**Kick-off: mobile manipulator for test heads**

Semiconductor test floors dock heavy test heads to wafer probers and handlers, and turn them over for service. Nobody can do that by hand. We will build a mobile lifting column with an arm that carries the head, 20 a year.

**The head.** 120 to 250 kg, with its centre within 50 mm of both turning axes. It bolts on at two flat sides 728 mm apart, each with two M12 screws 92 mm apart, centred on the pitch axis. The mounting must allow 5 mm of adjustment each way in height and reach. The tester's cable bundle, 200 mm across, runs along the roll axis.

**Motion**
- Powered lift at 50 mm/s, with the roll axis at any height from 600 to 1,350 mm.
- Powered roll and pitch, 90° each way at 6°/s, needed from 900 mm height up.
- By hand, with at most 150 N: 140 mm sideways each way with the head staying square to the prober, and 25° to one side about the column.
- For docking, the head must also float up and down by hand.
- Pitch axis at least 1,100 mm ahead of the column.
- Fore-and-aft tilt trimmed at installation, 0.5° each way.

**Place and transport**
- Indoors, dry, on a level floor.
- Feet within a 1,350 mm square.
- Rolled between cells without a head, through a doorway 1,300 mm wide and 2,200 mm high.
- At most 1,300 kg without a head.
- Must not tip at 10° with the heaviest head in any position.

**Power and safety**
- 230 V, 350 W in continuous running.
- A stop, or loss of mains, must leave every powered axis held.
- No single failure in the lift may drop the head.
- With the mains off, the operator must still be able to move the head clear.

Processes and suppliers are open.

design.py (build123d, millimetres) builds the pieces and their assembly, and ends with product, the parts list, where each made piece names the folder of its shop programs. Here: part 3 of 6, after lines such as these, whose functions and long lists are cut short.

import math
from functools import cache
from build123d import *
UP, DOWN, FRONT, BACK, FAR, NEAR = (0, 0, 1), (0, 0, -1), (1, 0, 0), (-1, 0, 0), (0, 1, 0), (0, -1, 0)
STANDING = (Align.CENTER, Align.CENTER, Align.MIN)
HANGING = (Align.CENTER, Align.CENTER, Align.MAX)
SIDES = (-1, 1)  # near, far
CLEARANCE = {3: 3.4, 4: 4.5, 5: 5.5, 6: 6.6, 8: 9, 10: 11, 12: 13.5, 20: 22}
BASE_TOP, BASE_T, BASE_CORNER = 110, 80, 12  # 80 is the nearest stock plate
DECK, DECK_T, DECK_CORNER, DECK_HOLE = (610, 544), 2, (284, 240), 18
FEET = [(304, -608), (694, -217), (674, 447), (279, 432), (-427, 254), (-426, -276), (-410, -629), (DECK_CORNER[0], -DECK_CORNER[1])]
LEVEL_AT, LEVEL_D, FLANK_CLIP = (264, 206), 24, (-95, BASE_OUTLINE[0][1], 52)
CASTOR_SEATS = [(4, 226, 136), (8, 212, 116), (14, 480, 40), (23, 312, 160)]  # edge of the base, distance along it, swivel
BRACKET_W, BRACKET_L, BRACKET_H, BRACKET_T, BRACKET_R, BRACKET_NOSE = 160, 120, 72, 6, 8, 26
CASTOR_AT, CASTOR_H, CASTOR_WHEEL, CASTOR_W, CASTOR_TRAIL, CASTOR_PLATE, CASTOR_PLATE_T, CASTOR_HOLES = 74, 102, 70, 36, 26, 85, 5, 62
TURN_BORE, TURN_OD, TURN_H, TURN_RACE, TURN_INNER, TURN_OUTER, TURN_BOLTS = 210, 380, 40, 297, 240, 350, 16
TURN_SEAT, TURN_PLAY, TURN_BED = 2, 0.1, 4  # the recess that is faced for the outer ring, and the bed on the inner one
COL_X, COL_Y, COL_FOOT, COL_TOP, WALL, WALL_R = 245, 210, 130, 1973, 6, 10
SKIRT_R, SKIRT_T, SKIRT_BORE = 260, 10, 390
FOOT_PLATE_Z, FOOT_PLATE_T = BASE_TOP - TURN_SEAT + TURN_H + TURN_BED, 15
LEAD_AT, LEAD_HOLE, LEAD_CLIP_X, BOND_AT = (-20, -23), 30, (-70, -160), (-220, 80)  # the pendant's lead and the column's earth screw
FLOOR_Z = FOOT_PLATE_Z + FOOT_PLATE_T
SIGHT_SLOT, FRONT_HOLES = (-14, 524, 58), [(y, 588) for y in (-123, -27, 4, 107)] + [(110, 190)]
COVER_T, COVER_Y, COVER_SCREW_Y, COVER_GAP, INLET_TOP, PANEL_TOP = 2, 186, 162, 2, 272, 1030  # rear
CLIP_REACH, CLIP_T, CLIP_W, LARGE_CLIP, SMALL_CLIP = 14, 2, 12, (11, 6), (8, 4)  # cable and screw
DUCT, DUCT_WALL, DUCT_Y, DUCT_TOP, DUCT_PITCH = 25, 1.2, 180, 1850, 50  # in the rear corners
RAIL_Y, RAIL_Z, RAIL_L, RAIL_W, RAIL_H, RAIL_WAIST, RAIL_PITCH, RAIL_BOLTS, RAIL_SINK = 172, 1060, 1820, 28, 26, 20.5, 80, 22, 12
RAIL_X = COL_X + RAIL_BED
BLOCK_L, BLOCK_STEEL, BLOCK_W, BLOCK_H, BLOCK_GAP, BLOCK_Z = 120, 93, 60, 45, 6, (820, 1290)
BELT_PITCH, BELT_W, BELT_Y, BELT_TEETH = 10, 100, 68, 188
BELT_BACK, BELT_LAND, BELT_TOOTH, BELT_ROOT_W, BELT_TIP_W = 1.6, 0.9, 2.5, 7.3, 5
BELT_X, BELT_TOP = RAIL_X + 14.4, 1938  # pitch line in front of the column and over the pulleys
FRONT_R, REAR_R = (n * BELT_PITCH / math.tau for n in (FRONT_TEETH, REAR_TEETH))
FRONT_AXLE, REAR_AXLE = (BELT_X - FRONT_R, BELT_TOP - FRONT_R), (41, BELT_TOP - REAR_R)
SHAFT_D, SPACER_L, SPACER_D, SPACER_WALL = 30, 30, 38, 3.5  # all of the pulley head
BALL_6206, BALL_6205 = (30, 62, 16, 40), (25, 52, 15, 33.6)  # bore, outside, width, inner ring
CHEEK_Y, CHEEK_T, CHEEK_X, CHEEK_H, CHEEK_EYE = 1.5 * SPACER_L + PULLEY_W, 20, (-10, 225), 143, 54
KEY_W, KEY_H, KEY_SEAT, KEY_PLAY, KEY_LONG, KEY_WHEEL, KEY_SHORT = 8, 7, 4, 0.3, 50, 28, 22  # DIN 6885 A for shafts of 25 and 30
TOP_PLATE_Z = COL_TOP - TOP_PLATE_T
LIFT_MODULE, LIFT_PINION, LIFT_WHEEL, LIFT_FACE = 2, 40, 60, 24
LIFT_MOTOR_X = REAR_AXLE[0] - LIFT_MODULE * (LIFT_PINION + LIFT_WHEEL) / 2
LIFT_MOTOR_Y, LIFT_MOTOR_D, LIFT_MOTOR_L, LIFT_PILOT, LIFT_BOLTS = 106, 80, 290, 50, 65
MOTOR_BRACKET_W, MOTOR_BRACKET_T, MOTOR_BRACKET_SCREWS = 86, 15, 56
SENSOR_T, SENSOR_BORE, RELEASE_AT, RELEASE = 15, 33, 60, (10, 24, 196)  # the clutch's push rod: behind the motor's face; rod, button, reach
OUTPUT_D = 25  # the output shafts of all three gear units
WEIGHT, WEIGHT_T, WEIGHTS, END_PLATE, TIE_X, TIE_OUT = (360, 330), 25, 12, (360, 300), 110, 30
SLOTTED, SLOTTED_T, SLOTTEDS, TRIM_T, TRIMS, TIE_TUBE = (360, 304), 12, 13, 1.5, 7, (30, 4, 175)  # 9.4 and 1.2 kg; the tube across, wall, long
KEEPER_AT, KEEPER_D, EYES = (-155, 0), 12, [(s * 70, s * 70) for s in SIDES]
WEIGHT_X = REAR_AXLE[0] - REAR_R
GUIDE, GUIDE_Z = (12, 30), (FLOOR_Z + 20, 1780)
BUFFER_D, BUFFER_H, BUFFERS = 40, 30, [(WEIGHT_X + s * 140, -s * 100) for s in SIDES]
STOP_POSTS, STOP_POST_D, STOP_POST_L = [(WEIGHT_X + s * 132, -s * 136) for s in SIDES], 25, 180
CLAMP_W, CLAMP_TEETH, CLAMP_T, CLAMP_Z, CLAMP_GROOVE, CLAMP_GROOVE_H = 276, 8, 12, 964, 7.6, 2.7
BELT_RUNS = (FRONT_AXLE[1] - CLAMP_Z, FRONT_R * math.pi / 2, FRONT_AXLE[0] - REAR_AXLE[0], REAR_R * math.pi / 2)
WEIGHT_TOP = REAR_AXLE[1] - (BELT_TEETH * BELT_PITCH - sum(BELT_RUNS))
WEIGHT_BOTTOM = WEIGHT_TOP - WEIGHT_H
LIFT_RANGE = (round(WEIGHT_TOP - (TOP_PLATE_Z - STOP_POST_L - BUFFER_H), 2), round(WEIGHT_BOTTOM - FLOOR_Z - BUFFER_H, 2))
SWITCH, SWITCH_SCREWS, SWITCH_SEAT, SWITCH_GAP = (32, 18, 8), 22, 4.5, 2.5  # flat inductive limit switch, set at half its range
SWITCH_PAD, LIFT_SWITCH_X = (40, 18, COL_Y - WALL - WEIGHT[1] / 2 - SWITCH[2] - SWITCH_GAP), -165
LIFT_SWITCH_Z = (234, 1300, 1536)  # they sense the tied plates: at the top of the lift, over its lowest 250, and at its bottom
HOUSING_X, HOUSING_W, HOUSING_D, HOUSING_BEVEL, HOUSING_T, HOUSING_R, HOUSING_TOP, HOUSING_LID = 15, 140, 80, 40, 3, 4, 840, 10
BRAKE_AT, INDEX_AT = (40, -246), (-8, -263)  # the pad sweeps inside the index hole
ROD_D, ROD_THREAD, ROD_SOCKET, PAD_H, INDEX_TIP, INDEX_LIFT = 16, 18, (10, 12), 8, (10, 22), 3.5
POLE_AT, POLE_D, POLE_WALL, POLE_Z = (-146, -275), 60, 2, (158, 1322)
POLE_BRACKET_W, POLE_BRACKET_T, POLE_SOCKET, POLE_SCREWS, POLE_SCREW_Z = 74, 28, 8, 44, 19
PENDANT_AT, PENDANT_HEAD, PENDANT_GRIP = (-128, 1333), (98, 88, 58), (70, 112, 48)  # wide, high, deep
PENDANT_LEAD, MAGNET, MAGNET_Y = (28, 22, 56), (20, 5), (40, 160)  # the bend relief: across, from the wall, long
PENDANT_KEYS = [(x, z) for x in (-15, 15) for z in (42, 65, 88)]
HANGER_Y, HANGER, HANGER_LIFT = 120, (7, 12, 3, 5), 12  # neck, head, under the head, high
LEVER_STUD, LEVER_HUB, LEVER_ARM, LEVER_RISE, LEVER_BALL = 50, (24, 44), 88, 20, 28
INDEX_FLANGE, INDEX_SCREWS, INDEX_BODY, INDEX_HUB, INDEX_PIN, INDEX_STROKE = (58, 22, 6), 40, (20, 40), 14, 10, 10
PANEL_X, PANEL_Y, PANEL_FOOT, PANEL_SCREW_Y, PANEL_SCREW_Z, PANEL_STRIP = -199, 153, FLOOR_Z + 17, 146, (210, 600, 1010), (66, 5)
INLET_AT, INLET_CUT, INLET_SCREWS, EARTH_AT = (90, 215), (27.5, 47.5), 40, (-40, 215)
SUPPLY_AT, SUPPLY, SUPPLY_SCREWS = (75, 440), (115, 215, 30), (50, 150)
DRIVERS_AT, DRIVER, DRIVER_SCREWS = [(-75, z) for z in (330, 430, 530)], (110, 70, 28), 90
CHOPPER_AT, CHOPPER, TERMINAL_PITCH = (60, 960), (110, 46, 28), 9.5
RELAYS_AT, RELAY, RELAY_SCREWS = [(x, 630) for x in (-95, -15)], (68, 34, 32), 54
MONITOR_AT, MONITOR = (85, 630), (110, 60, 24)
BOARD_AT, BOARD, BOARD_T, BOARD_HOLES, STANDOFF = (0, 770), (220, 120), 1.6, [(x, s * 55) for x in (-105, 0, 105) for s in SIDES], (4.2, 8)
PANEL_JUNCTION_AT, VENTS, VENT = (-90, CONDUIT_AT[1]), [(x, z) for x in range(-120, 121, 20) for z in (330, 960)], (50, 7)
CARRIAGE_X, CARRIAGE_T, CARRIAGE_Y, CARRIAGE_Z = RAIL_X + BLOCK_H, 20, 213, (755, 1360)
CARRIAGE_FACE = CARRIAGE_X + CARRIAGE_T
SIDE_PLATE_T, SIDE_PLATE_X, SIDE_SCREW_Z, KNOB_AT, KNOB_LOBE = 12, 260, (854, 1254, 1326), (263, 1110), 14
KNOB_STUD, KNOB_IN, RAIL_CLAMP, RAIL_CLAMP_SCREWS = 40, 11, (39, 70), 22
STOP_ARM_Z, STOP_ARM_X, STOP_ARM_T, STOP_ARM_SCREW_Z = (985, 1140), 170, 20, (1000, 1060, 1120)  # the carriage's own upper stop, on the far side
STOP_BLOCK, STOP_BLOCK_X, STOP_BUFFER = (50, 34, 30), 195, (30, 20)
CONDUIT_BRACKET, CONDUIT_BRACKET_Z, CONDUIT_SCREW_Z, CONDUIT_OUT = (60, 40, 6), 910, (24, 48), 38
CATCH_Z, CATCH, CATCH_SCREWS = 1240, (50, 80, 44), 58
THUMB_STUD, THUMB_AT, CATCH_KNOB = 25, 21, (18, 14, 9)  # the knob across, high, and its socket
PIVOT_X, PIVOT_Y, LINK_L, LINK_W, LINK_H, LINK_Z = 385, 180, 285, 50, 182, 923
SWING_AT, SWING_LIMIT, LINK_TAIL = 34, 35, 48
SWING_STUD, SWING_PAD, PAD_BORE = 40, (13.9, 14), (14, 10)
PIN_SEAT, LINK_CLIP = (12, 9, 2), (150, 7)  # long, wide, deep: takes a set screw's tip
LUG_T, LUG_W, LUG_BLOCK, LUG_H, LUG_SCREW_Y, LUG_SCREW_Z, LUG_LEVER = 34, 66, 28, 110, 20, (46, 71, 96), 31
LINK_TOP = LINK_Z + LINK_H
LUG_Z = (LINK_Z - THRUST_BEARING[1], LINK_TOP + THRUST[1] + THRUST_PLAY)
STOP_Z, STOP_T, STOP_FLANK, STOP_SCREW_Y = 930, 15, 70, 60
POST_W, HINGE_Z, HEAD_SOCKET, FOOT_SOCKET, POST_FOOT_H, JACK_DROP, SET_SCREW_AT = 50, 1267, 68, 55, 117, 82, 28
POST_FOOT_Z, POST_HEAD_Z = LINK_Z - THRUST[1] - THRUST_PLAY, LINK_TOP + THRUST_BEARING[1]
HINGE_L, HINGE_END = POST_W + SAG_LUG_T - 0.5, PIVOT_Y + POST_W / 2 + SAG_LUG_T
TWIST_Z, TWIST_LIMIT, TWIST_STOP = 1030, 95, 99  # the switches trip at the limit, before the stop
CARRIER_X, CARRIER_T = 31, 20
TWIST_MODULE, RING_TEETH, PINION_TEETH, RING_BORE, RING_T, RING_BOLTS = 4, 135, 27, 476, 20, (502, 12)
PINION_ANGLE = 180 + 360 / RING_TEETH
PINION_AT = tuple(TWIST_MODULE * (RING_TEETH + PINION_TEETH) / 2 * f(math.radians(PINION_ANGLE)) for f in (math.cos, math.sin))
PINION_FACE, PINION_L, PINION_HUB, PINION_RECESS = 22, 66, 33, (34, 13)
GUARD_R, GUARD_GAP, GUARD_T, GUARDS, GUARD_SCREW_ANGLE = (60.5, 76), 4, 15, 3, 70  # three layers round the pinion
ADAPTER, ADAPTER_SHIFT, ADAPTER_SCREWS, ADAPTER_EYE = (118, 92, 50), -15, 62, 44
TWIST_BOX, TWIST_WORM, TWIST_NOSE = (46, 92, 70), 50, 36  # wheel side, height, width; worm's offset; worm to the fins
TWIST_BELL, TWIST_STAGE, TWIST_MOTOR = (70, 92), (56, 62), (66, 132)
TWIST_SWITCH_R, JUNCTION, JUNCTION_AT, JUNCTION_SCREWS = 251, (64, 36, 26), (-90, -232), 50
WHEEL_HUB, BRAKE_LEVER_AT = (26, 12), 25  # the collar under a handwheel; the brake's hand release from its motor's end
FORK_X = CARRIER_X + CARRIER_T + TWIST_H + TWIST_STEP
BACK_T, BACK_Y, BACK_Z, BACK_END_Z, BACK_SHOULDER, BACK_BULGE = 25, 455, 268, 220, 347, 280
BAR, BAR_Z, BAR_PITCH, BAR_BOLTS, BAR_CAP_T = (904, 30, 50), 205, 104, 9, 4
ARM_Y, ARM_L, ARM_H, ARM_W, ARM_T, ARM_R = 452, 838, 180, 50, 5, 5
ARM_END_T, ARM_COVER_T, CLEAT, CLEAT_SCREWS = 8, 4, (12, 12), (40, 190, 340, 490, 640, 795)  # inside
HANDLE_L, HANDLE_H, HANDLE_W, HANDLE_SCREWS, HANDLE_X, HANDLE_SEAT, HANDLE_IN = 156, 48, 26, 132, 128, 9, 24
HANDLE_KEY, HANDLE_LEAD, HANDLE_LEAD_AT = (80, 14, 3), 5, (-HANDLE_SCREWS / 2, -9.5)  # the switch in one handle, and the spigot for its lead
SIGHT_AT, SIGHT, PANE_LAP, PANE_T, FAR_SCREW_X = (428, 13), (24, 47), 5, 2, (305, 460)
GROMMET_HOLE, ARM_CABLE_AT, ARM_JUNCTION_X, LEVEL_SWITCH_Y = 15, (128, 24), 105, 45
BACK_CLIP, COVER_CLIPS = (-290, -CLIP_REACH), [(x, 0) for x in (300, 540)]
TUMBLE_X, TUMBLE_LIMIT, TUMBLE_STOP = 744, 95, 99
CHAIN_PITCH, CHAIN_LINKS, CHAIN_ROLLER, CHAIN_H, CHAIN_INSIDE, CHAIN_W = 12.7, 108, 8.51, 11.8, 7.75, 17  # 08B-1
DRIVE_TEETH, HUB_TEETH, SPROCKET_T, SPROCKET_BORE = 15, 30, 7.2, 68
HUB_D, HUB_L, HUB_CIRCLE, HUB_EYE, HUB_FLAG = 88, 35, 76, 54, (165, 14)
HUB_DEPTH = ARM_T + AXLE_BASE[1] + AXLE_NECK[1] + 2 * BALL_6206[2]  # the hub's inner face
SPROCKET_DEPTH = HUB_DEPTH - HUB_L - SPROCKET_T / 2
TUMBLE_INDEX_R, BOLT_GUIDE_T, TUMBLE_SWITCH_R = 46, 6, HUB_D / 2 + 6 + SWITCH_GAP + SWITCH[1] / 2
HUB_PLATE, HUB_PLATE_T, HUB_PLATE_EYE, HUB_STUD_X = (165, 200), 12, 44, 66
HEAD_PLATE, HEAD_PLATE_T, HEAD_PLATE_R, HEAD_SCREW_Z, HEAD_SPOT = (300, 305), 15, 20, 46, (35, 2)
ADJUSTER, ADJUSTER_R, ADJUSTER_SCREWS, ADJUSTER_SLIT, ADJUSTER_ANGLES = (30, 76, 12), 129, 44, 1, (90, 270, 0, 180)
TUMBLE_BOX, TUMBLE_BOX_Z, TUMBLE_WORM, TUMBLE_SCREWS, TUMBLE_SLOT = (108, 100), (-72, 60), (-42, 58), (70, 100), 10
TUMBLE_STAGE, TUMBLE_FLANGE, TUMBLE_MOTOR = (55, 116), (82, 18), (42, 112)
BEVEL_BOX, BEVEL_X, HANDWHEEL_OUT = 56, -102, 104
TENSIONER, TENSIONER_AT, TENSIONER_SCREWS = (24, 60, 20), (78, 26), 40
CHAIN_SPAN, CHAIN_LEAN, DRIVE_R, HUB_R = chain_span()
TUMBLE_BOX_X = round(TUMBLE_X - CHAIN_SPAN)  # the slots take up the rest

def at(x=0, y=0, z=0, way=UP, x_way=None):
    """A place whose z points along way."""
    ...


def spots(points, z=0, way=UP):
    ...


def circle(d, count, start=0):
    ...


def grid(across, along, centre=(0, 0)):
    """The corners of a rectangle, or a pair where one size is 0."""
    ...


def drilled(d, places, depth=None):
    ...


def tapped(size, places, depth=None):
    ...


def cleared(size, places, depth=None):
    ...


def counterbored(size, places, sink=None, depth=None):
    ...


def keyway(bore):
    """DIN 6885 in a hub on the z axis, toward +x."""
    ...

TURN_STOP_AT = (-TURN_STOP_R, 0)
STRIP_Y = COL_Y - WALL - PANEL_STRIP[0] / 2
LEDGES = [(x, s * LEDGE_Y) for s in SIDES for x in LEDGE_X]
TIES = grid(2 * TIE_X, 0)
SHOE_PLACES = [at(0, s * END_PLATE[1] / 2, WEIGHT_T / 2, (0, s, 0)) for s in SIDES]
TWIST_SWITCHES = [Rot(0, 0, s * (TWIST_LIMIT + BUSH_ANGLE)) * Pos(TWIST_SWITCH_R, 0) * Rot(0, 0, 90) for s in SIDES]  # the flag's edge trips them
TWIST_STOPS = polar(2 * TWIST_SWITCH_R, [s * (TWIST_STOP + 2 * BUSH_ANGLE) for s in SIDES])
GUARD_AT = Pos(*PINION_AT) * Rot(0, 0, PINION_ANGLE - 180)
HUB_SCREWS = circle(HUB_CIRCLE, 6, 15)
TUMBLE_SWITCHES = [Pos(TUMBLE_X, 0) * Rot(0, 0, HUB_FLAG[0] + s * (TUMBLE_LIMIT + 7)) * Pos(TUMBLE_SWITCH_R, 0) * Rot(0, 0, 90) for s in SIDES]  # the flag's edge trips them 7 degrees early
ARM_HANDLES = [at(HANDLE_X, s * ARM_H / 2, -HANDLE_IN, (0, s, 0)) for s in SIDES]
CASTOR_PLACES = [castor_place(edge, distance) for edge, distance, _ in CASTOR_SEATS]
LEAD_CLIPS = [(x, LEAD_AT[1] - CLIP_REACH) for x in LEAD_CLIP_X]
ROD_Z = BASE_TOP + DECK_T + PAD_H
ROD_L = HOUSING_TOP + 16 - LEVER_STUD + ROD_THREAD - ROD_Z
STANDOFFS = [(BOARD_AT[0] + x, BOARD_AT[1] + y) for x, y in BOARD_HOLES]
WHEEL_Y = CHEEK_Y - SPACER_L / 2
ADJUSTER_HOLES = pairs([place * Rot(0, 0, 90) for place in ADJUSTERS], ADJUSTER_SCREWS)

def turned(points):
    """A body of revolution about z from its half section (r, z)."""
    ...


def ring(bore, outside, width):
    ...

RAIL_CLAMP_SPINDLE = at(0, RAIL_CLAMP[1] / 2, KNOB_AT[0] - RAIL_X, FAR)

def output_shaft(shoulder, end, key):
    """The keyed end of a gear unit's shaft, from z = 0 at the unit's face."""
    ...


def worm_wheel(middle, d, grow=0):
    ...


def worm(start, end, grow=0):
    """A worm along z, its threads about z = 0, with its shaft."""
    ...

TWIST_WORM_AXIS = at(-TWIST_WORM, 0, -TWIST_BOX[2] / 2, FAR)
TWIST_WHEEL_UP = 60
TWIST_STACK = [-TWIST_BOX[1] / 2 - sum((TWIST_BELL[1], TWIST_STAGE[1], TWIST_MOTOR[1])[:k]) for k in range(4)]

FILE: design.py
def make_twist_box():
    near = -TWIST_WORM - TWIST_NOSE
    with BuildPart() as box:
        with BuildSketch():
            with Locations(((TWIST_BOX[0] + near) / 2, 0)):
                RectangleRounded(TWIST_BOX[0] - near, TWIST_BOX[1], 6)
        extrude(amount=-TWIST_BOX[2])
        with Locations(*[at(near, y, -TWIST_BOX[2] / 2 + s * 24, BACK) for y in range(-25, 26, 10) for s in SIDES]):  # cooling fins
            Box(5, 26, 20, mode=Mode.SUBTRACT)
        add(ring(31.1, ADAPTER_EYE - 0.04, 4))  # the pilot
        add(worm_wheel(-TWIST_BOX[2] / 2, 2 * TWIST_WORM - 23, 0.05), mode=Mode.SUBTRACT)
        add(TWIST_WORM_AXIS * worm(-40, 100, 0.05), mode=Mode.SUBTRACT)
        tapped(8, spots(grid(ADAPTER_SCREWS, ADAPTER_SCREWS)), 16)
    return box.part


def make_twist_stage():
    """Along the worm's axis: the coupling bell and the planetary stage."""
    with BuildPart() as stage:
        with BuildSketch(Plane.XY.offset(TWIST_STACK[0])):
            RectangleRounded(TWIST_BELL[0], TWIST_BELL[0], 3)
        extrude(amount=-TWIST_BELL[1])
        with Locations(*[at(TWIST_BELL[0] / 2, 6 - TWIST_BELL[0] / 2, TWIST_STACK[0] - drop, FRONT) for drop in (30, 62)]):  # screw heads
            Cylinder(2.75, 2, align=STANDING)
        with Locations((0, 0, TWIST_STACK[1])):
            Cylinder(TWIST_STAGE[0] / 2, TWIST_STAGE[1], align=HANGING)
            with GridLocations(56, 56, 2, 2):
                Cylinder(4.25, 5, align=HANGING)
        add(motor_slice(TWIST_MOTOR[0], TWIST_STACK[2] + 8, 8))
    return stage.part


def motor_slice(size, z, length):
    """A length of a square motor with cut corners, hanging from z."""
    with BuildPart() as part:
        with BuildSketch(Plane.XY.offset(z)) as section:
            Rectangle(size, size)
            chamfer(section.vertices(), 0.22 * size)
        extrude(amount=-length)
    return part.part


def make_twist_motor():
    return motor_slice(TWIST_MOTOR[0], TWIST_STACK[2], TWIST_MOTOR[1])


def make_twist_motor_cap():
    with BuildPart() as cap:
        add(motor_slice(TWIST_MOTOR[0], TWIST_STACK[3], 8))
        with Locations((TWIST_MOTOR[0] / 2 + 6, 0, TWIST_STACK[3] - 8)):  # the plug
            Box(24, 20, 8, align=STANDING)
            with Locations((4, 0, 0)):
                Cylinder(9, 56, align=STANDING)
    return cap.part


def make_brake_release():
    """Stands on a motor's flank; the brake is open while the lever is pulled."""
    with BuildPart() as lever:
        Cylinder(5, 14, align=STANDING)
        with BuildSketch(Plane.XY.offset(10)):
            with Locations((25, 0)):
                SlotCenterToCenter(50, 14)
        extrude(amount=4)
    return lever.part


def make_twist_worm():
    return worm(-40, TWIST_WHEEL_UP + 29)


TWIST_OUTPUT_L = ADAPTER[2] + PINION_L - PINION_RECESS[1] - 0.5


def make_twist_output():
    with BuildPart() as shaft:
        add(worm_wheel(-TWIST_BOX[2] / 2, 2 * TWIST_WORM - 23))
        output_shaft(ADAPTER[2] - BALL_6205[2], TWIST_OUTPUT_L, TWIST_OUTPUT_L - 16)
    return shaft.part


# The tumble unit stands on the arm: x along it, y up, z outward
TUMBLE_WORM_AXIS = at(0, *TUMBLE_WORM, BACK)
TUMBLE_HAND_AXIS = at(BEVEL_X, *TUMBLE_WORM)
TUMBLE_STACK = [-TUMBLE_BOX[0] / 2 - sum((TUMBLE_STAGE[1], TUMBLE_FLANGE[1], 12, TUMBLE_MOTOR[1] - 12)[:k]) for k in range(5)]
TUMBLE_WHEEL_D = -2 * TUMBLE_WORM[0] - 23
SPROCKET_HUB = (42, 25)


def hand_shaft(grow=0):
    """The bevel pinion and the handwheel's shaft."""
    end = HANDWHEEL_OUT + 29 - TUMBLE_WORM[1]
    return turned([(0, 7.3 - grow), (14 + grow, 7.3 - grow), (14 + grow, 16 + grow), (7 + grow, 16 + grow), (7 + grow, end), (0, end)])


def make_tumble_box():
    with BuildPart() as box:
        with BuildSketch():
            with Locations((0, sum(TUMBLE_BOX_Z) / 2)):
                RectangleRounded(TUMBLE_BOX[0], TUMBLE_BOX_Z[1] - TUMBLE_BOX_Z[0], 6)
        extrude(amount=TUMBLE_BOX[1] - 6)
        Cylinder(TUMBLE_BOX[0] / 2 - 1, TUMBLE_BOX[1], align=STANDING)  # the round cover
        drilled(72, [at(z=TUMBLE_BOX[1])], 1.5)
        drilled(60, [at(z=TUMBLE_BOX[1])], 2.5)
        drilled(6, spots(circle(89, 8), TUMBLE_BOX[1]), 3)
        with Locations(TUMBLE_HAND_AXIS):
            with Locations((BEVEL_BOX / 4, 0)):
                Box(1.5 * BEVEL_BOX, BEVEL_BOX, BEVEL_BOX)
            Cylinder(18, HANDWHEEL_OUT - WHEEL_HUB[1] - TUMBLE_WORM[1] - 2, align=STANDING)
        add(at(way=DOWN) * worm_wheel(-TUMBLE_WORM[1], TUMBLE_WHEEL_D, 0.05), mode=Mode.SUBTRACT)
        add(TUMBLE_WORM_AXIS * worm(-45, -BEVEL_X, 0.05), mode=Mode.SUBTRACT)
        add(TUMBLE_HAND_AXIS * hand_shaft(0.05), mode=Mode.SUBTRACT)
        tapped(8, spots(grid(*TUMBLE_SCREWS), 0, DOWN), 16)
    return box.part


def make_tumble_stage():
    with BuildPart() as stage:
        for d, top, bottom in zip((TUMBLE_STAGE[0], TUMBLE_FLANGE[0], TUMBLE_MOTOR[0] + 4), TUMBLE_STACK, TUMBLE_STACK[1:]):
            with Locations((0, 0, top)):
                Cylinder(d / 2, top - bottom, align=HANGING)
        drilled(6, spots(circle(TUMBLE_FLANGE[0] - 14, 4, 45), TUMBLE_STACK[2], DOWN), 4)  # sunk screws
    return stage.part


def make_tumble_motor():
    return motor_slice(TUMBLE_MOTOR[0], TUMBLE_STACK[3], TUMBLE_STACK[3] - TUMBLE_STACK[4])


TUMBLE_PLUG = (TUMBLE_STACK[4] + 22, 62)


def make_tumble_motor_cap():
    with BuildPart() as cap:
        add(motor_slice(TUMBLE_MOTOR[0], TUMBLE_STACK[4], 10))
        with Locations((0, 0, TUMBLE_STACK[4] - 10)):  # the bearing's boss
            Cone(9, 13, 4, align=HANGING)
        with Locations((-TUMBLE_MOTOR[0] / 2, 0, TUMBLE_STACK[4] - 10)):
            Box(4, 20, 44, align=(Align.MAX, Align.CENTER, Align.MIN))
        with Locations(at(-TUMBLE_MOTOR[0] / 2, 0, TUMBLE_PLUG[0], BACK)):  # the angled plug
            Cylinder(9, TUMBLE_PLUG[1] - TUMBLE_MOTOR[0] / 2, align=STANDING)
    return cap.part


def make_tumble_worm():
    return worm(-45, -BEVEL_X)


SPROCKET_END = SPROCKET_DEPTH + SPROCKET_T / 2


def make_tumble_output():
    with BuildPart() as shaft:
        add(worm_wheel(-TUMBLE_WORM[1], TUMBLE_WHEEL_D))
        output_shaft(SPROCKET_END - SPROCKET_HUB[1], SPROCKET_END - 0.5, SPROCKET_END - SPROCKET_HUB[1] / 2)
    return shaft.part


def make_handwheel(d, grip):
    r = d / 2
    with BuildPart() as wheel:
        add(turned([(10.05, 0), (17, 0), (17, 18), (r - 16, 20), (r - 12, 12), (r - 4, 12), (r, 17), (r, 35), (r - 4, 40), (r - 12, 40), (r - 18, 34), (17, 32), (17, 30), (13.5, 30), (13.5, 26), (10.05, 26)]))
        with Locations((r - 22, 0, 30)):
            Cylinder(grip[0] / 2, grip[1], align=STANDING)
        fillet(wheel.edges().sort_by(Axis.Z)[-1], 4)
    return wheel.part


WHEEL_SET_SCREW = at(WHEEL_HUB[0] / 2, 0, -WHEEL_HUB[1] / 2, FRONT)


def make_wheel_hub():
    """The wheel idles on it, and takes it along only while it is pushed in against its spring."""
    r, collar = WHEEL_HUB[0] / 2, WHEEL_HUB[1]
    with BuildPart() as hub:
        add(turned([(7, -collar), (r, -collar), (r, -0.1), (10, -0.1), (10, 26.1), (r, 26.1), (r, 29.5), (7, 29.5)]))
        tapped(6, [WHEEL_SET_SCREW], r - 6)
    return hub.part


def make_wheel_cap():
    with BuildPart() as cap:
        with Locations((0, 0, 30)):
            Cylinder(17, 5, align=STANDING)
    return cap.part


def chain_pins():
    """Each roller's centre, from the hub's axis; one lies on +x."""
    wrap, run = HUB_TEETH * (0.5 + CHAIN_LEAN / math.pi), CHAIN_SPAN * math.cos(CHAIN_LEAN) / CHAIN_PITCH
    on = lambda r, a, x=0: Vector(x + r * math.cos(a), r * math.sin(a))
    leave = math.pi / 2 + CHAIN_LEAN
    half = []
    for k in range(CHAIN_LINKS // 2 + 1):
        if k <= wrap / 2:
            half.append(on(HUB_R, k * math.tau / HUB_TEETH))
        elif k <= wrap / 2 + run:
            half.append(on(HUB_R, leave) + on((k - wrap / 2) * CHAIN_PITCH, leave + math.pi / 2))
        else:
            half.append(on(DRIVE_R, leave + (k - wrap / 2 - run) * math.tau / DRIVE_TEETH, -CHAIN_SPAN))
    return half + [Vector(p.X, -p.Y) for p in half[-2:0:-1]]


def make_chain():
    pins = [(p.X, p.Y) for p in chain_pins()]
    with BuildPart() as chain:
        with BuildSketch(mode=Mode.PRIVATE) as plates:
            for way, mode in ((1, Mode.ADD), (-1, Mode.SUBTRACT)):
                rim = []
                for before, pin_at, after in zip(pins[-1:] + pins, pins, pins[1:] + pins[:1]):
                    out = (Vector(after) - Vector(before)).normalized().rotate(Axis.Z, -90)
                    rim.append(Vector(pin_at) + out * way * CHAIN_H / 2)
                Polygon(*rim, align=None, mode=mode)
        for side in SIDES:
            extrude(Pos(0, 0, side * CHAIN_INSIDE / 2) * plates.sketch, amount=(CHAIN_W - CHAIN_INSIDE) / 2, dir=(0, 0, side))
        with Locations(*pins):
            Cylinder(CHAIN_ROLLER / 2, CHAIN_INSIDE)
    return chain.part


def sprocket_outline(teeth, r):
    with BuildSketch() as outline:
        Circle(r + 0.25 * CHAIN_PITCH)
        with PolarLocations(r, teeth):
            Circle(CHAIN_ROLLER / 2 + 0.08, mode=Mode.SUBTRACT)
            Polygon((-1.5, -4), (5, -6.5), (5, 6.5), (-1.5, 4), align=None, mode=Mode.SUBTRACT)
    return outline.sketch


def make_drive_sprocket():
    with BuildPart() as sprocket:
        extrude(sprocket_outline(DRIVE_TEETH, DRIVE_R), amount=-SPROCKET_T)
        Cylinder(SPROCKET_HUB[0] / 2 - 2, SPROCKET_HUB[1], align=HANGING)
        Hole(OUTPUT_D / 2)
        keyway(OUTPUT_D)
    return sprocket.part

def make_hub_sprocket():
    with BuildPart() as sprocket:
        extrude(sprocket_outline(HUB_TEETH, HUB_R), amount=SPROCKET_T)
        Hole(SPROCKET_BORE / 2 - 1)
        cleared(6, spots(HUB_SCREWS))
        drilled(INDEX_PIN + 0.5, spots(circle(2 * TUMBLE_INDEX_R, 4)))
    return sprocket.part


def make_handle():
    with BuildPart() as handle:
        with BuildSketch(Plane.XZ) as bow:
            half, top = HANDLE_L / 2, HANDLE_L / 2 - 18
            Polygon((-half, 0), (half, 0), (half, 14), (top, HANDLE_H), (-top, HANDLE_H), (-half, 14), align=None)
            Rectangle(2 * top - 12, HANDLE_H - 9, align=(Align.CENTER, Align.MIN), mode=Mode.SUBTRACT)
            fillet([v for v in bow.vertices() if v.Y > 1], 5)
        extrude(amount=HANDLE_W / 2, both=True)
        counterbored(6, spots(grid(HANDLE_SCREWS, 0), HANDLE_H), HANDLE_H - HANDLE_SEAT)
    return handle.part


def make_switch_handle():
    """The palm holds its key down; the lead leaves through a spigot in its foot, which lines the hole in the arm."""
    with BuildPart() as handle:
        add(make_handle())
        with Locations((0, 0, HANDLE_H)):
            Box(*HANDLE_KEY, align=STANDING)
        with Locations(HANDLE_LEAD_AT):
            Cylinder(HANDLE_LEAD / 2, ARM_T, align=HANGING)
    return handle.part


LEVER_AXIS = Pos(0, 0, LEVER_HUB[1] - 12) * Rot(0, 90 - LEVER_RISE, 0)


def make_lever(stud):
    with BuildPart() as lever:
        Cylinder(LEVER_HUB[0] / 2, LEVER_HUB[1], align=STANDING)
        fillet(lever.edges().sort_by(Axis.Z)[-1], 6)
        Cylinder(5, stud, align=HANGING)
        with Locations(LEVER_AXIS):
            Cylinder(5.5, LEVER_ARM, align=STANDING)
    return lever.part


def make_lever_ball():
    with BuildPart() as ball:
        with Locations(LEVER_AXIS * Pos(0, 0, LEVER_ARM)):
            Sphere(LEVER_BALL / 2)
            Cylinder(5.5, LEVER_BALL, align=HANGING, mode=Mode.SUBTRACT)
    return ball.part


def make_flat_lever():
    with BuildPart() as lever:
        Cylinder(11, 8, align=STANDING)
        with Locations((0, 0, 6)):
            Box(62, 9, 4, align=(Align.MIN, Align.CENTER, Align.CENTER))
        Cylinder(3, 25, align=HANGING)
    return lever.part


def make_star_knob():
    with BuildPart() as knob:
        with BuildSketch(Plane.XY.offset(10)):
            Circle(20)
            with PolarLocations(24, 7):
                Circle(7, mode=Mode.SUBTRACT)
        extrude(amount=15)
        Cylinder(10, 10, align=STANDING)
        Cylinder(5, KNOB_STUD, align=HANGING)
    return knob.part


def make_thumb_screw():
    with BuildPart() as screw:
        Cylinder(10, 12, align=STANDING)
        fillet(screw.edges().sort_by(Axis.Z)[-1], 3)
        Cylinder(3, THUMB_STUD, align=HANGING)
    return screw.part


def make_catch_knob():
    with BuildPart() as knob:
        Cylinder(CATCH_KNOB[0] / 2, CATCH_KNOB[1], align=STANDING)
        fillet(knob.edges().filter_by(GeomType.CIRCLE), 3)
        drilled(INDEX_PIN, [at(way=DOWN)], CATCH_KNOB[2])
    return knob.part


def make_index_bolt():
    with BuildPart() as bolt:
        with BuildSketch():
            SlotOverall(*INDEX_FLANGE[:2])
        extrude(amount=INDEX_FLANGE[2])
        Cylinder(INDEX_BODY[0] / 2, INDEX_BODY[1] - INDEX_HUB - INDEX_STROKE, align=STANDING)
        Hole(INDEX_PIN / 2 + 0.03)
        cleared(5, spots(grid(INDEX_SCREWS, 0)))
    return bolt.part


def make_index_pin(reach, tail=0):
    with BuildPart() as plunger:
        with Locations((0, 0, -reach)):
            Cylinder(INDEX_PIN / 2, reach + INDEX_BODY[1] + tail, align=STANDING)
    return plunger.part


def make_index_lever():
    with BuildPart() as lever:
        with Locations((0, 0, INDEX_BODY[1])):
            Cylinder(INDEX_BODY[0] / 2, INDEX_HUB, align=HANGING)
        with Locations(at(0, 0, INDEX_BODY[1] - INDEX_HUB / 2, FRONT)):
            Cylinder(5.5, 46, align=STANDING)
        Hole(INDEX_PIN / 2)
    return lever.part


def make_buffer(d, height):
    with BuildPart() as buffer:
        Cylinder(d / 2, height, align=STANDING)
        Cylinder(4, 16, align=HANGING)
    return buffer.part


def make_cap(size, wall):
    hole, head, height = size
    r = hole / 2
    with BuildPart() as cap:
        add(turned([(0, height), (head / 2 - 0.7 * height, height), (head / 2, 0), (r - 0.1, 0), (r - 0.1, -wall), (r + 0.4, -wall - 0.3), (r - 0.5, -wall - 4), (r - 1.2, -wall - 4), (r - 1.2, 0), (0, 0)]))
        with PolarLocations(r, 8):  # slits between the snap fingers
            Box(6, hole / 5, wall + 4, align=HANGING, mode=Mode.SUBTRACT)
    return cap.part


def make_duct():
    """Upright; the leads leave by the slots toward +x."""
    length = DUCT_TOP - PANEL_TOP
    with BuildPart() as duct:
        with BuildSketch():
            Rectangle(DUCT, DUCT)
            Rectangle(DUCT - 2 * DUCT_WALL, DUCT - 2 * DUCT_WALL, mode=Mode.SUBTRACT)
        extrude(amount=length)
        with Locations(*[(DUCT / 2, 0, z) for z in range(20, length, DUCT_PITCH)]):
            Box(4, DUCT - 8, 12, mode=Mode.SUBTRACT)
    return duct.part


def make_gland():
    with BuildPart() as gland:
        with BuildSketch():
            RegularPolygon(14, 6, major_radius=False)
        extrude(amount=8)
        Cylinder(13.5, 28, align=STANDING)
        Cylinder(10, 9, align=HANGING)
        Hole(8)
    return gland.part


def make_grommet(hole, wall):
    r = hole / 2
    return turned([(r - 2, 2), (r + 2.5, 2), (r + 2.5, 0), (r, 0), (r, -wall), (r + 0.8, -wall), (r - 0.2, -wall - 2), (r - 2, -wall - 2)])


def clip_eye(size):
    """Where a clip holds its cable, which runs along y; the screw is at the origin."""
    return CLIP_REACH, size[0] / 2 + 1.5


def make_clip(size):
    x, z = clip_eye(size)
    with BuildPart() as clip:
        with BuildSketch(Plane.XZ):
            with Locations((x, 0)):
                Rectangle(x + CLIP_W / 2, CLIP_T, align=(Align.MAX, Align.MIN))
            with Locations((x, z)):
                Circle(z - 0.1)
                Circle(size[0] / 2 + 0.1, mode=Mode.SUBTRACT)
        extrude(amount=CLIP_W / 2, both=True)
        cleared(size[1], [at(z=CLIP_T)])
    return clip.part


def make_switch():
    with BuildPart() as switch:
        with BuildSketch():
            RectangleRounded(*SWITCH[:2], 2)
        extrude(amount=SWITCH[2])
        counterbored(3, spots(grid(SWITCH_SCREWS, 0), SWITCH[2]), SWITCH[2] - SWITCH_SEAT)
    return switch.part


def make_junction_box():
    with BuildPart() as box:
        with BuildSketch():
            RectangleRounded(*JUNCTION[:2], 2)
        extrude(amount=JUNCTION[2])
        cleared(4, spots(grid(JUNCTION_SCREWS, 0)))
    return box.part


def panel_unit(size, screws, terminals):
    """An electric unit with M4 threads in its base and a row of screw terminals on a step at +y."""
    with BuildPart() as unit:
        Box(*size, align=STANDING)
        with Locations((0, size[1] / 2, size[2])):
            Box(size[0], 30, size[2], mode=Mode.SUBTRACT)
        with Locations((0, size[1] / 2 - 8, size[2] / 2)), GridLocations(TERMINAL_PITCH, 0, terminals, 1):
            Cylinder(3.2, 4, align=STANDING)
        tapped(4, spots(screws, 0, DOWN), 6)
    return unit.part


def make_inlet():
    with BuildPart() as inlet:
        with BuildSketch():
            RectangleRounded(31, 51.5, 2)
            SlotOverall(50, 10)
        extrude(amount=3)
        with BuildSketch():
            RectangleRounded(INLET_CUT[0] - 0.4, INLET_CUT[1] - 0.4, 1)
        extrude(amount=-31)
        with Locations((0, -13.5, 3)):
            Box(24.4, 16.4, 16, align=HANGING, mode=Mode.SUBTRACT)
        with Locations((0, 14, 3)):
            Box(19, 13, 4.5, align=STANDING)
        cleared(3, spots(grid(INLET_SCREWS, 0)))
    return inlet.part


def make_standoff():
    with BuildPart() as standoff:
        Cylinder(STANDOFF[0] / 2, STANDOFF[1], align=STANDING)
        Hole(1.5)
    return standoff.part


# The pendant hangs on the wall: x across, y up from its lower end, z out of the wall
PENDANT_H = PENDANT_GRIP[1] + PENDANT_HEAD[1]
PENDANT_PANELS = [(0, 62, 54, 104, PENDANT_GRIP[2]), (0, PENDANT_H - 44, 76, 48, PENDANT_HEAD[2])]


def make_pendant():
    grip, head, neck = PENDANT_GRIP[0] / 2, PENDANT_HEAD[0] / 2, PENDANT_GRIP[1]
    half = [(grip, 0), (grip, neck - 4), (head, neck + 20), (head - 3, PENDANT_H)]
    with BuildPart() as case:
        with BuildSketch() as outline:
            Polygon(*half, *[(-x, y) for x, y in half[::-1]], align=None)
            fillet(outline.vertices(), 10)
        extrude(amount=PENDANT_HEAD[2])
        with BuildSketch(Plane.YZ) as side:
            Polygon((0, 0), (PENDANT_H, 0), (PENDANT_H, PENDANT_HEAD[2] - 12), (PENDANT_H - 14, PENDANT_HEAD[2]), (neck + 14, PENDANT_HEAD[2]),
                    (neck + 4, PENDANT_GRIP[2]), (0, PENDANT_GRIP[2]), align=None)
            fillet([v for v in side.vertices() if v.Y > 1], 5)
        extrude(amount=head, both=True, mode=Mode.INTERSECT)
        with Locations(at(PENDANT_LEAD[0], 4, PENDANT_LEAD[1], NEAR)):  # bend relief
            Cone(7, 6, PENDANT_LEAD[2] + 4, align=STANDING)
        drilled(MAGNET[0] + 0.1, spots([(0, y) for y in MAGNET_Y], 0, DOWN), MAGNET[1])
        neck, head, under, high = HANGER
        for width, start, end in ((neck, 0, under), (head + 0.4, under, high + 0.4)):  # the keyhole
            with BuildSketch(Plane.XY.offset(start)):
                with Locations((0, HANGER_Y - HANGER_LIFT / 2)):
                    SlotCenterToCenter(HANGER_LIFT, width, rotation=90)
            extrude(amount=end - start, mode=Mode.SUBTRACT)
        drilled(head + 0.4, [at(0, HANGER_Y - HANGER_LIFT, 0, DOWN)], high)
    return case.part


def make_hanger():
    neck, head, under, high = HANGER
    return turned([(0, -WALL), (2.5, -WALL), (2.5, 0), (neck / 2, 0), (neck / 2, under + 0.2), (head / 2, under + 0.2), (head / 2, high), (0, high)])


def pendant_fitting(width, height, z, thick):
    with BuildPart() as fitting:
        with BuildSketch(Plane.XY.offset(z)):
            RectangleRounded(width, height, 2)
        extrude(amount=thick)
    return fitting.part


def make_magnet():
    with BuildPart() as magnet:
        Cylinder(MAGNET[0] / 2, MAGNET[1], align=STANDING)
    return magnet.part


def make_stop_button():
    return turned([(0, 0), (11, 0), (11, 12), (8, 12), (8, 16), (14, 20), (14, 25), (10, 28), (0, 28)])


# ---------------------------------------------------------------- where everything stands

BASE = Pos(0, 0, BASE_TOP)
DECK_TOP = BASE * Pos(0, 0, DECK_T)
CASTOR_SEATS_AT = [place * Pos(CASTOR_AT, 0, -BRACKET_T) for place in CASTOR_PLACES]
CASTOR_FORKS = [place * Rot(0, 0, swivel) for place, (_, _, swivel) in zip(CASTOR_SEATS_AT, CASTOR_SEATS)]
BRACKET_BACKS = [place * at(way=FRONT) for place in CASTOR_PLACES]
TURN_RING = BASE * Pos(0, 0, -TURN_SEAT)
REAR, PANEL = (at(x - COVER_T, 0, 0, BACK, NEAR) for x in (-COL_X, PANEL_X))
INSIDE = lambda x, y, deep=COVER_T: REAR * at(x, y, -deep, DOWN)
RAILS = [at(RAIL_X, s * RAIL_Y, RAIL_Z, FRONT, UP) for s in SIDES]
CARRIAGE_STOP = at(STOP_BLOCK_X, COL_Y + STOP_BLOCK[1] / 2, STOP_ARM_Z[1] + LIFT_RANGE[1] + STOP_BUFFER[1], DOWN)
TOP = Pos(0, 0, COL_TOP)
WEIGHT_FLOOR, WEIGHT_ROOF = Pos(WEIGHT_X, 0, WEIGHT_BOTTOM), Pos(WEIGHT_X, 0, WEIGHT_TOP - WEIGHT_T)
LOOSE_WEIGHTS = WEIGHT_FLOOR * Pos(0, 0, (WEIGHTS + 1) * WEIGHT_T)
CLAMPS = [at(BELT_X, 0, CLAMP_Z, FRONT), at(WEIGHT_X, 0, WEIGHT_TOP, BACK, NEAR)]  # on the belts' pitch line
FRONT_PHASE = math.degrees((BELT_PITCH / 2 - BELT_RUNS[0]) % BELT_PITCH / FRONT_R)
REAR_PHASE = 90 + math.degrees((BELT_PITCH / 2 - sum(BELT_RUNS[:3])) % BELT_PITCH / REAR_R)
SHAFTS = [at(x, 0, z, NEAR) * Rot(0, 0, phase) for (x, z), phase in ((FRONT_AXLE, FRONT_PHASE), (REAR_AXLE, REAR_PHASE))]
SHAFT_BEARINGS = [shaft * at(z=s * CHEEK_Y, way=(0, 0, s)) for shaft in SHAFTS for s in (1, -1)]
LIFT_MOTOR = at(LIFT_MOTOR_X, LIFT_MOTOR_Y, REAR_AXLE[1], FAR, BACK)
LIFT_OUTPUT = LIFT_MOTOR * Rot(0, 0, 180 + (REAR_PHASE - 180) * LIFT_WHEEL / LIFT_PINION - 180 / LIFT_PINION)
LIFT_UNIT = LIFT_MOTOR * Pos(0, 0, -SENSOR_T)
SAFETY_AT = at(FRONT_AXLE[0], CHEEK_Y, FRONT_AXLE[1], NEAR)
POLE_BRACKETS = [at(*POLE_AT, POLE_Z[0]), at(*POLE_AT, POLE_Z[1], DOWN, BACK)]
PENDANT = at(PENDANT_AT[0], -COL_Y, PENDANT_AT[1], NEAR)
COLUMN_INDEX = Pos(*INDEX_AT, HOUSING_TOP) * Rot(0, 0, 135)
INDEX_ROD = Pos(*INDEX_AT, ROD_Z + INDEX_LIFT)
LIFT_SWITCHES = [at(LIFT_SWITCH_X, COL_Y - WALL - SWITCH_PAD[2], z, NEAR) for z in LIFT_SWITCH_Z]

CARRIAGE = at(CARRIAGE_FACE, 0, 0, FRONT)
SIDE_PLATE = at(0, -CARRIAGE_Y - SIDE_PLATE_T, 0, NEAR)
RAIL_CLAMP_AT = at(RAIL_X, -RAIL_Y, KNOB_AT[1], FRONT, UP)
STOP_ARM = at(0, CARRIAGE_Y, 0, NEAR)
CATCH_AT = CARRIAGE * Pos(0, CATCH_Z)
CATCH_INDEX = CATCH_AT * Pos(0, 0, CATCH[2])
CONDUIT_ANGLE = Pos(CARRIAGE_X + CARRIAGE_T / 2, CARRIAGE_Y, CONDUIT_BRACKET_Z)
SWING_BRACKETS = [at(PIVOT_X, s * PIVOT_Y, z, (0, 0, way)) for s in SIDES for z, way in zip(LUG_Z, SIDES)]
LINKS = [Pos(PIVOT_X, s * PIVOT_Y, LINK_Z) * Rot(0, 0, SWING_AT) for s in SIDES]
POST_X, FORK_Y = PIVOT_X + LINK_L * math.cos(math.radians(SWING_AT)), LINK_L * math.sin(math.radians(SWING_AT))
PIVOTS = [(PIVOT_X, s * PIVOT_Y) for s in SIDES]
POSTS = [(POST_X, FORK_Y + s * PIVOT_Y) for s in SIDES]
HINGE = at(POST_X, FORK_Y, HINGE_Z, NEAR)
HINGE_ENDS = [HINGE * at(z=-s * HINGE_END, way=(0, 0, -s)) for s in SIDES]  # on the lugs' outer faces
JACK_Z = POST_FOOT_Z - JACK_DROP

CARRIER = at(POST_X + CARRIER_X + CARRIER_T, FORK_Y, TWIST_Z, FRONT)
ADAPTER_AT = CARRIER * Pos(*PINION_AT, -CARRIER_T)
TWIST_UNIT = ADAPTER_AT * Pos(0, 0, -ADAPTER[2])
TWIST_OUTPUT = TWIST_UNIT * Rot(0, 0, PINION_ANGLE - 180)
TWIST_COLUMN = Pos((TWIST_UNIT * TWIST_WORM_AXIS).position)
TWIST_WHEEL = TWIST_COLUMN * Pos(0, 0, TWIST_WHEEL_UP) * Rot(0, 0, 178)
CARRIER_JUNCTION = CARRIER * at(*JUNCTION_AT, -CARRIER_T, DOWN)

FORK_FACE = POST_X + FORK_X + BACK_T
FORK = at(FORK_FACE, FORK_Y, TWIST_Z, FRONT)
GEAR_RING = FORK * Pos(0, 0, -BACK_T - RING_T)
BEAMS = [FORK * Pos(0, s * BAR_Z) for s in SIDES]
BEAM_CAPS = [beam * at(s * BAR[0] / 2, 0, BAR[2] / 2, (s, 0, 0)) for beam in BEAMS for s in SIDES]
ARMS = [Pos(FORK_FACE, FORK_Y, TWIST_Z) * Rot(turn, 0, 0) * at(0, -ARM_Y, 0, NEAR) for turn in (0, 180)]  # near, far
ARM = ARMS[0]
ARM_COVERS = [arm_at * Pos(0, 0, -ARM_W) for arm_at in ARMS]
ARM_ENDS = [arm_at * at(ARM_L, 0, 0, FRONT) for arm_at in ARMS]
HANDLES = [place for arm_at, end in zip(ARMS, ARM_ENDS) for place in (*(arm_at * h for h in ARM_HANDLES), end * Pos(0, -HANDLE_IN))]
AXLES = [arm_at * Pos(TUMBLE_X, 0, -ARM_T) for arm_at in ARMS]
HUBS = [arm_at * Pos(TUMBLE_X, 0, -HUB_DEPTH) for arm_at in ARMS]
HUB_PLATES = [hub * Pos(0, 0, -HUB_PLATE_T) for hub in HUBS]
HEAD_PLATES = [plate * Pos(0, 0, -HEAD_PLATE_T) for plate in HUB_PLATES]
TUMBLE_UNIT = ARM * Pos(TUMBLE_X - CHAIN_SPAN, 0)
TUMBLE_OUTPUT = TUMBLE_UNIT * at(way=DOWN) * Rot(0, 0, 180)
TUMBLE_LINE = TUMBLE_UNIT * TUMBLE_WORM_AXIS
TUMBLE_WHEEL = TUMBLE_UNIT * Pos(BEVEL_X, TUMBLE_WORM[0], HANDWHEEL_OUT) * Rot(0, 0, 228)
TENSIONER_PLACE = ARM * Pos(TUMBLE_BOX_X + TENSIONER_AT[0], TENSIONER_AT[1])
ARM_INDEX = ARM * Pos(TUMBLE_X, TUMBLE_INDEX_R)
ARM_JUNCTION, LEVEL_SWITCH = (ARM_COVERS[0] * at(ARM_JUNCTION_X, y, 0, DOWN) for y in (0, LEVEL_SWITCH_Y))
HATCH_AT, SECTOR_AT = (ARM_COVERS[0] * Pos(x, 0) for x in (TUMBLE_BOX_X, TUMBLE_X))
ARM_SWITCHES = [ARM_COVERS[0] * place * Pos(0, 0, ARM_COVER_T) for place in TUMBLE_SWITCHES]
FLAT_LEVER_HOLE = ADJUSTER_HOLES[1]
LARGE_CLIPS = [LINKS[1] * at(*LINK_CLIP, 0, DOWN, NEAR)]
SMALL_CLIPS = [at(*FLANK_CLIP, NEAR) * Rot(0, 0, 20), *(at(x, y, FLOOR_Z, x_way=FAR) for x, y in LEAD_CLIPS), FORK * at(*BACK_CLIP, x_way=FAR),
               *(ARM_COVERS[0] * at(x, y, ARM_COVER_T, x_way=FAR) for x, y in COVER_CLIPS)]

SWING_PADS = [at(PIVOT_X - LUG_LEVER, -PIVOT_Y, z, way) for z, way in ((LINK_TOP, UP), (LINK_Z, DOWN))]
SWING_LEVERS = [pad * Pos(0, 0, SWING_PAD[1] + SWING_STUD) * Rot(0, 0, turn) for pad, turn in zip(SWING_PADS, (262, 98))]
LEVERS = [at(*POSTS[0], JACK_Z - 6 - LEVER_STUD, DOWN) * Rot(0, 0, 60),  # locks the near jack screw
          HINGE_ENDS[1] * Pos(0, 0, 3) * Rot(0, 0, 205),  # clamps the sag hinge
          at(*BRAKE_AT, ROD_Z + ROD_L - ROD_THREAD + LEVER_STUD) * Rot(0, 0, 295)]  # column brake


def on(frames, places):
    return [frame * place for frame in frames for place in places]


def up(places, z):
    return [place * Pos(0, 0, z) for place in places]


def keys(frames, shaft, places):
    return [frame * Pos(shaft / 2 - KEY_SEAT, 0, z) for frame in frames for z in places]


GEAR_SCREWS = on([GEAR_RING], spots(circle(*RING_BOLTS), 0, DOWN))

PLACES = {
    "Base frame": [BASE],
    "Deck": [BASE],
    "Level": [DECK_TOP * Pos(*LEVEL_AT)],
    "Turn outer ring": [TURN_RING],
    "Turn inner ring": [TURN_RING],
    "Turn bed": [TURN_RING * Pos(0, 0, TURN_H)],
    "Turn stop": [BASE * Pos(*TURN_STOP_AT)],
    "Near wall": [Pos()],
    "Far wall": [Pos()],
    "Column front": [at(COL_X, 0, 0, FRONT)],
    "Skirt": [Pos(0, 0, COL_FOOT - SKIRT_T)],
    "Foot plate": [Pos(0, 0, FOOT_PLATE_Z)],
    "Lock housing": [Pos(0, 0, COL_FOOT)],
    "Lock lid": [Pos(0, 0, HOUSING_TOP)],
    "Brake pad": [Pos(*BRAKE_AT, ROD_Z)],
    "Pad stud": [Pos(*BRAKE_AT, ROD_Z)],
    "Column bolt": [COLUMN_INDEX],
    "Column pin": [COLUMN_INDEX],
    "Column bolt lever": [COLUMN_INDEX * Rot(0, 0, 270)],
    "Pole": [POLE_BRACKETS[0] * Pos(0, 0, POLE_BRACKET_T - POLE_SOCKET)],
    "Pendant": [PENDANT],
    "Key panel": [PENDANT * Pos(*PENDANT_PANELS[0][:2])],
    "Lamp panel": [PENDANT * Pos(*PENDANT_PANELS[1][:2])],
    "Selector": [PENDANT * Pos(-21, PENDANT_H - 46)],
    "Stop button": [PENDANT * at(0, PENDANT_H, 23, FAR)],
    "Magnet": [PENDANT * Pos(0, y) for y in MAGNET_Y],
    "Hanger": [PENDANT * Pos(0, HANGER_Y)],
    "Cap": [at(REAR_AXLE[0], -COL_Y, REAR_AXLE[1], NEAR)],
    "Hole plug": on([at(COL_X, 0, 0, FRONT)], spots(FRONT_HOLES)),
    "Lid": [TOP],
    "Rear cover": [REAR],
    "Service cover": [REAR],
    "Inlet plate": [REAR],
    "Panel strip": [at(PANEL_X, -STRIP_Y, 0, BACK, NEAR), at(PANEL_X + PANEL_STRIP[1], STRIP_Y, 0, FRONT)],
    "Cable duct": [Pos(WALL - COL_X + DUCT / 2, s * DUCT_Y, PANEL_TOP) for s in SIDES],
    "Electrics panel": [PANEL],
    "Interface board": [PANEL * Pos(*BOARD_AT, STANDOFF[1] - COVER_T)],
    "Power supply": [PANEL * at(*SUPPLY_AT, x_way=BACK)],
    "Brake chopper": [PANEL * Pos(*CHOPPER_AT)],
    "Safety monitor": [PANEL * Pos(*MONITOR_AT)],
    "Floor grommet": spots([LEAD_AT], FLOOR_Z),
    "Mains inlet": [REAR * Pos(*INLET_AT)],
    "Top plate": [TOP],
    "Near cheek": [at(0, -CHEEK_Y, TOP_PLATE_Z, FAR)],
    "Far cheek": [at(0, CHEEK_Y, TOP_PLATE_Z, NEAR)],
    "Motor bracket": [LIFT_MOTOR * Pos(0, 0, MOTOR_BRACKET_T)],
    "Torque sensor": [LIFT_MOTOR],
    "Lift motor": [LIFT_UNIT],
    "Clutch release": [LIFT_UNIT * at(z=-RELEASE_AT, way=FRONT)],
    "Safety catch": [SAFETY_AT],
    "Safety hub": [SHAFTS[0] * Pos(0, 0, -CHEEK_Y)],
    "Lift output": [LIFT_OUTPUT],
    "Lift pinion": [LIFT_OUTPUT * Pos(0, 0, MOTOR_BRACKET_T + SPACER_L / 2)],
    "Lift wheel": [SHAFTS[1] * Pos(0, 0, -WHEEL_Y)],
    "Weight floor": [WEIGHT_FLOOR],
    "Weight roof": [WEIGHT_ROOF],
    "Carriage plate": [CARRIAGE],
    "Side plate": [SIDE_PLATE],
    "Rail clamp": [RAIL_CLAMP_AT],
    "Star knob": [RAIL_CLAMP_AT * RAIL_CLAMP_SPINDLE * Pos(0, 0, KNOB_STUD - KNOB_IN)],
    "Stop arm": [STOP_ARM],
    "Stop block": [CARRIAGE_STOP * Pos(0, 0, -STOP_BLOCK[2])],
    "Carriage buffer": [CARRIAGE_STOP],
    "Catch block": [CATCH_AT],
    "Catch guide": [CATCH_AT * Pos(0, 0, -CARRIAGE_T)],
    "Catch bolt": [CATCH_INDEX],
    "Catch pin": [CATCH_INDEX],
    "Catch lever": [CATCH_INDEX * Rot(0, 0, 180)],
    "Catch knob": [CATCH_INDEX * Pos(0, 0, INDEX_BODY[1])],
    "Thumb screw": [CATCH_AT * at(-CLEARANCE[INDEX_PIN] / 2 - THUMB_STUD, 0, THUMB_AT, BACK)],
    "Conduit bracket": [CONDUIT_ANGLE],
    "Swing stop": [Pos(CARRIAGE_FACE, 0, STOP_Z)],
    "Hinge pin": on(HINGE_ENDS, [at(z=-HINGE_L - 0.5, x_way=BACK)]),
    "Hinge cap": HINGE_ENDS[:1],
    "Carrier": [CARRIER],
    "Drive adapter": [ADAPTER_AT],
    "Pinion bearing inner": [ADAPTER_AT * Pos(0, 0, -BALL_6205[2])],
    "Pinion bearing outer": [ADAPTER_AT * Pos(0, 0, -BALL_6205[2])],
    "Twist box": [TWIST_UNIT],
    "Twist stage": [TWIST_COLUMN],
    "Twist motor": [TWIST_COLUMN],
    "Twist motor cap": [TWIST_COLUMN],
    "Twist release": [TWIST_COLUMN * at(0, TWIST_MOTOR[0] / 2, TWIST_STACK[3] + BRAKE_LEVER_AT, FAR, UP)],
    "Twist worm": [TWIST_COLUMN],
    "Twist output": [TWIST_OUTPUT],
    "Twist pinion": [TWIST_OUTPUT * Pos(0, 0, ADAPTER[2] + PINION_L)],
    "Twist handwheel": [TWIST_WHEEL],
    "Twist wheel cap": [TWIST_WHEEL],
    "Twist wheel hub": [TWIST_WHEEL],
    "Twist outer ring": [CARRIER],
    "Twist inner ring": [CARRIER],
    "Gear ring": [GEAR_RING],
    "Twist stop": on([CARRIER], spots(TWIST_STOPS)) + GEAR_SCREWS[:1],
    "Back plate": [FORK],
    "Near arm": ARMS[:1],
    "Far arm": ARMS[1:],
    "Near cover": ARM_COVERS[:1],
    "Far cover": ARM_COVERS[1:],
    "Hatch": [HATCH_AT],
    "Pane": [ARM * Pos(*SIGHT_AT, -ARM_T)],
    "Tumble stop": [SECTOR_AT],
    "Level switch": [LEVEL_SWITCH],
    "Grommet": [ARM * at(ARM_CABLE_AT[0], -ARM_H / 2, -ARM_CABLE_AT[1], NEAR)],
    "Tumble box": [TUMBLE_UNIT],
    "Tumble stage": [TUMBLE_LINE],
    "Tumble motor": [TUMBLE_LINE],
    "Tumble motor cap": [TUMBLE_LINE],
    "Tumble release": [TUMBLE_LINE * at(0, TUMBLE_MOTOR[0] / 2, TUMBLE_STACK[4] + BRAKE_LEVER_AT, FAR, UP)],
    "Tumble worm": [TUMBLE_LINE],
    "Tumble output": [TUMBLE_OUTPUT],
    "Tumble hand shaft": [TUMBLE_UNIT * TUMBLE_HAND_AXIS],
    "Tumble handwheel": [TUMBLE_WHEEL],
    "Tumble wheel cap": [TUMBLE_WHEEL],
    "Tumble wheel hub": [TUMBLE_WHEEL],
    "Drive sprocket": [TUMBLE_OUTPUT * Pos(0, 0, SPROCKET_END)],
    "Hub sprocket": [HUBS[0] * Pos(0, 0, HUB_L)],
    "Chain": [ARM * Pos(TUMBLE_X, 0, -SPROCKET_DEPTH)],
    "Tensioner": [TENSIONER_PLACE],
    "Bolt guide": [ARM_INDEX * Pos(0, 0, -ARM_T)],
    "Arm bolt": [ARM_INDEX],
    "Arm pin": [ARM_INDEX],
    "Arm bolt lever": [ARM_INDEX],
    "Flat lever": [HUB_PLATES[0] * FLAT_LEVER_HOLE * Pos(0, 0, ADJUSTER[2]) * Rot(0, 0, 180)],
    "Foot": spots(FEET),
    "Castor bracket": CASTOR_PLACES,
    "Bracket back": BRACKET_BACKS,
    "Castor plate": CASTOR_SEATS_AT,
    "Castor fork": CASTOR_FORKS,
    "Castor wheel": CASTOR_FORKS,
    "Guide bar": [Pos(WEIGHT_X, s * (COL_Y - WALL - GUIDE[1] / 2), GUIDE_Z[0]) for s in SIDES],
    "Ledge": spots(LEDGES, TOP_PLATE_Z),
    "Switch pad": LIFT_SWITCHES,
    "Nut bar": [at(COL_X - WALL, s * RAIL_Y, RAIL_Z, FRONT, UP) for s in SIDES],
    "Rail bed": RAILS,
    "Rail": RAILS,
    "Rail strip": up(RAILS, RAIL_H),
    "Runner block": [at(RAIL_X, s * RAIL_Y, z, FRONT, UP) for s in SIDES for z in BLOCK_Z],
    "Lock rod": [Pos(*BRAKE_AT, ROD_Z), INDEX_ROD],

    "Pole bracket": POLE_BRACKETS,
    "Pendant key": [PENDANT * Pos(x, y) for x, y in PENDANT_KEYS],
    "Pendant lamp": [PENDANT * Pos(26, PENDANT_H - y) for y in (31, 44, 57)],
    "Buffer": spots(BUFFERS, FLOOR_Z) + spots(STOP_POSTS, TOP_PLATE_Z - STOP_POST_L, DOWN),
    "Stop post": spots(STOP_POSTS, TOP_PLATE_Z),
    "Pulley shaft": SHAFTS,
    "Front pulley": [SHAFTS[0] * Pos(0, 0, s * BELT_Y) for s in (1, -1)],
    "Rear pulley": [SHAFTS[1] * Pos(0, 0, s * BELT_Y) for s in (1, -1)],
    "Spacer": on(SHAFTS, [Pos(), Pos(0, 0, WHEEL_Y)]),
    "Long key": keys(SHAFTS, SHAFT_D, (BELT_Y, -BELT_Y)),
    "Wheel key": keys(SHAFTS, SHAFT_D, [-WHEEL_Y]),
    "Short key": keys([LIFT_OUTPUT], OUTPUT_D, [MOTOR_BRACKET_T + SPACER_L / 2])
    + keys([TWIST_OUTPUT], OUTPUT_D, [TWIST_OUTPUT_L - 16]) + keys([TUMBLE_OUTPUT], OUTPUT_D, [SPROCKET_END - SPROCKET_HUB[1] / 2]),
    "Shaft bearing inner": SHAFT_BEARINGS,
    "Shaft bearing outer": SHAFT_BEARINGS,
    "Belt": [Pos(0, s * BELT_Y, 0) for s in SIDES],
    "Belt clamp": up(CLAMPS, -BELT_LAND),
    "Clamp back": up(CLAMPS, BELT_BACK),
    "Weight": [WEIGHT_FLOOR * Pos(0, 0, WEIGHT_T * (k + 1)) for k in range(WEIGHTS)],
    "Tie tube": on([LOOSE_WEIGHTS], spots(TIES)),
    "Slotted weight": [LOOSE_WEIGHTS * Pos(0, 0, SLOTTED_T * k) for k in range(SLOTTEDS)],
    "Trim weight": [LOOSE_WEIGHTS * Pos(0, 0, SLOTTED_T * SLOTTEDS + TRIM_T * k) for k in range(TRIMS)],
    "Keeper pin": [WEIGHT_ROOF * Pos(*KEEPER_AT, WEIGHT_T)],
    "Eye bolt": on([WEIGHT_ROOF], spots(EYES, WEIGHT_T)),
    "Guide shoe": on([WEIGHT_FLOOR, WEIGHT_ROOF], SHOE_PLACES),
    "Driver": on([PANEL], spots(DRIVERS_AT)),
    "Stop relay": on([PANEL], spots(RELAYS_AT)),
    "Standoff": on([PANEL], spots(STANDOFFS, -COVER_T)),
    "Limit switch": LIFT_SWITCHES + on([CARRIER], TWIST_SWITCHES),
    "Tumble switch": ARM_SWITCHES,
    "Large clip": LARGE_CLIPS,
    "Small clip": SMALL_CLIPS,
    "Pinion guard": [CARRIER * GUARD_AT * Pos(0, 0, GUARD_T * (k + 1)) for k in range(GUARDS)],
    "Junction box": [CARRIER_JUNCTION, ARM_JUNCTION, PANEL * Pos(*PANEL_JUNCTION_AT)],
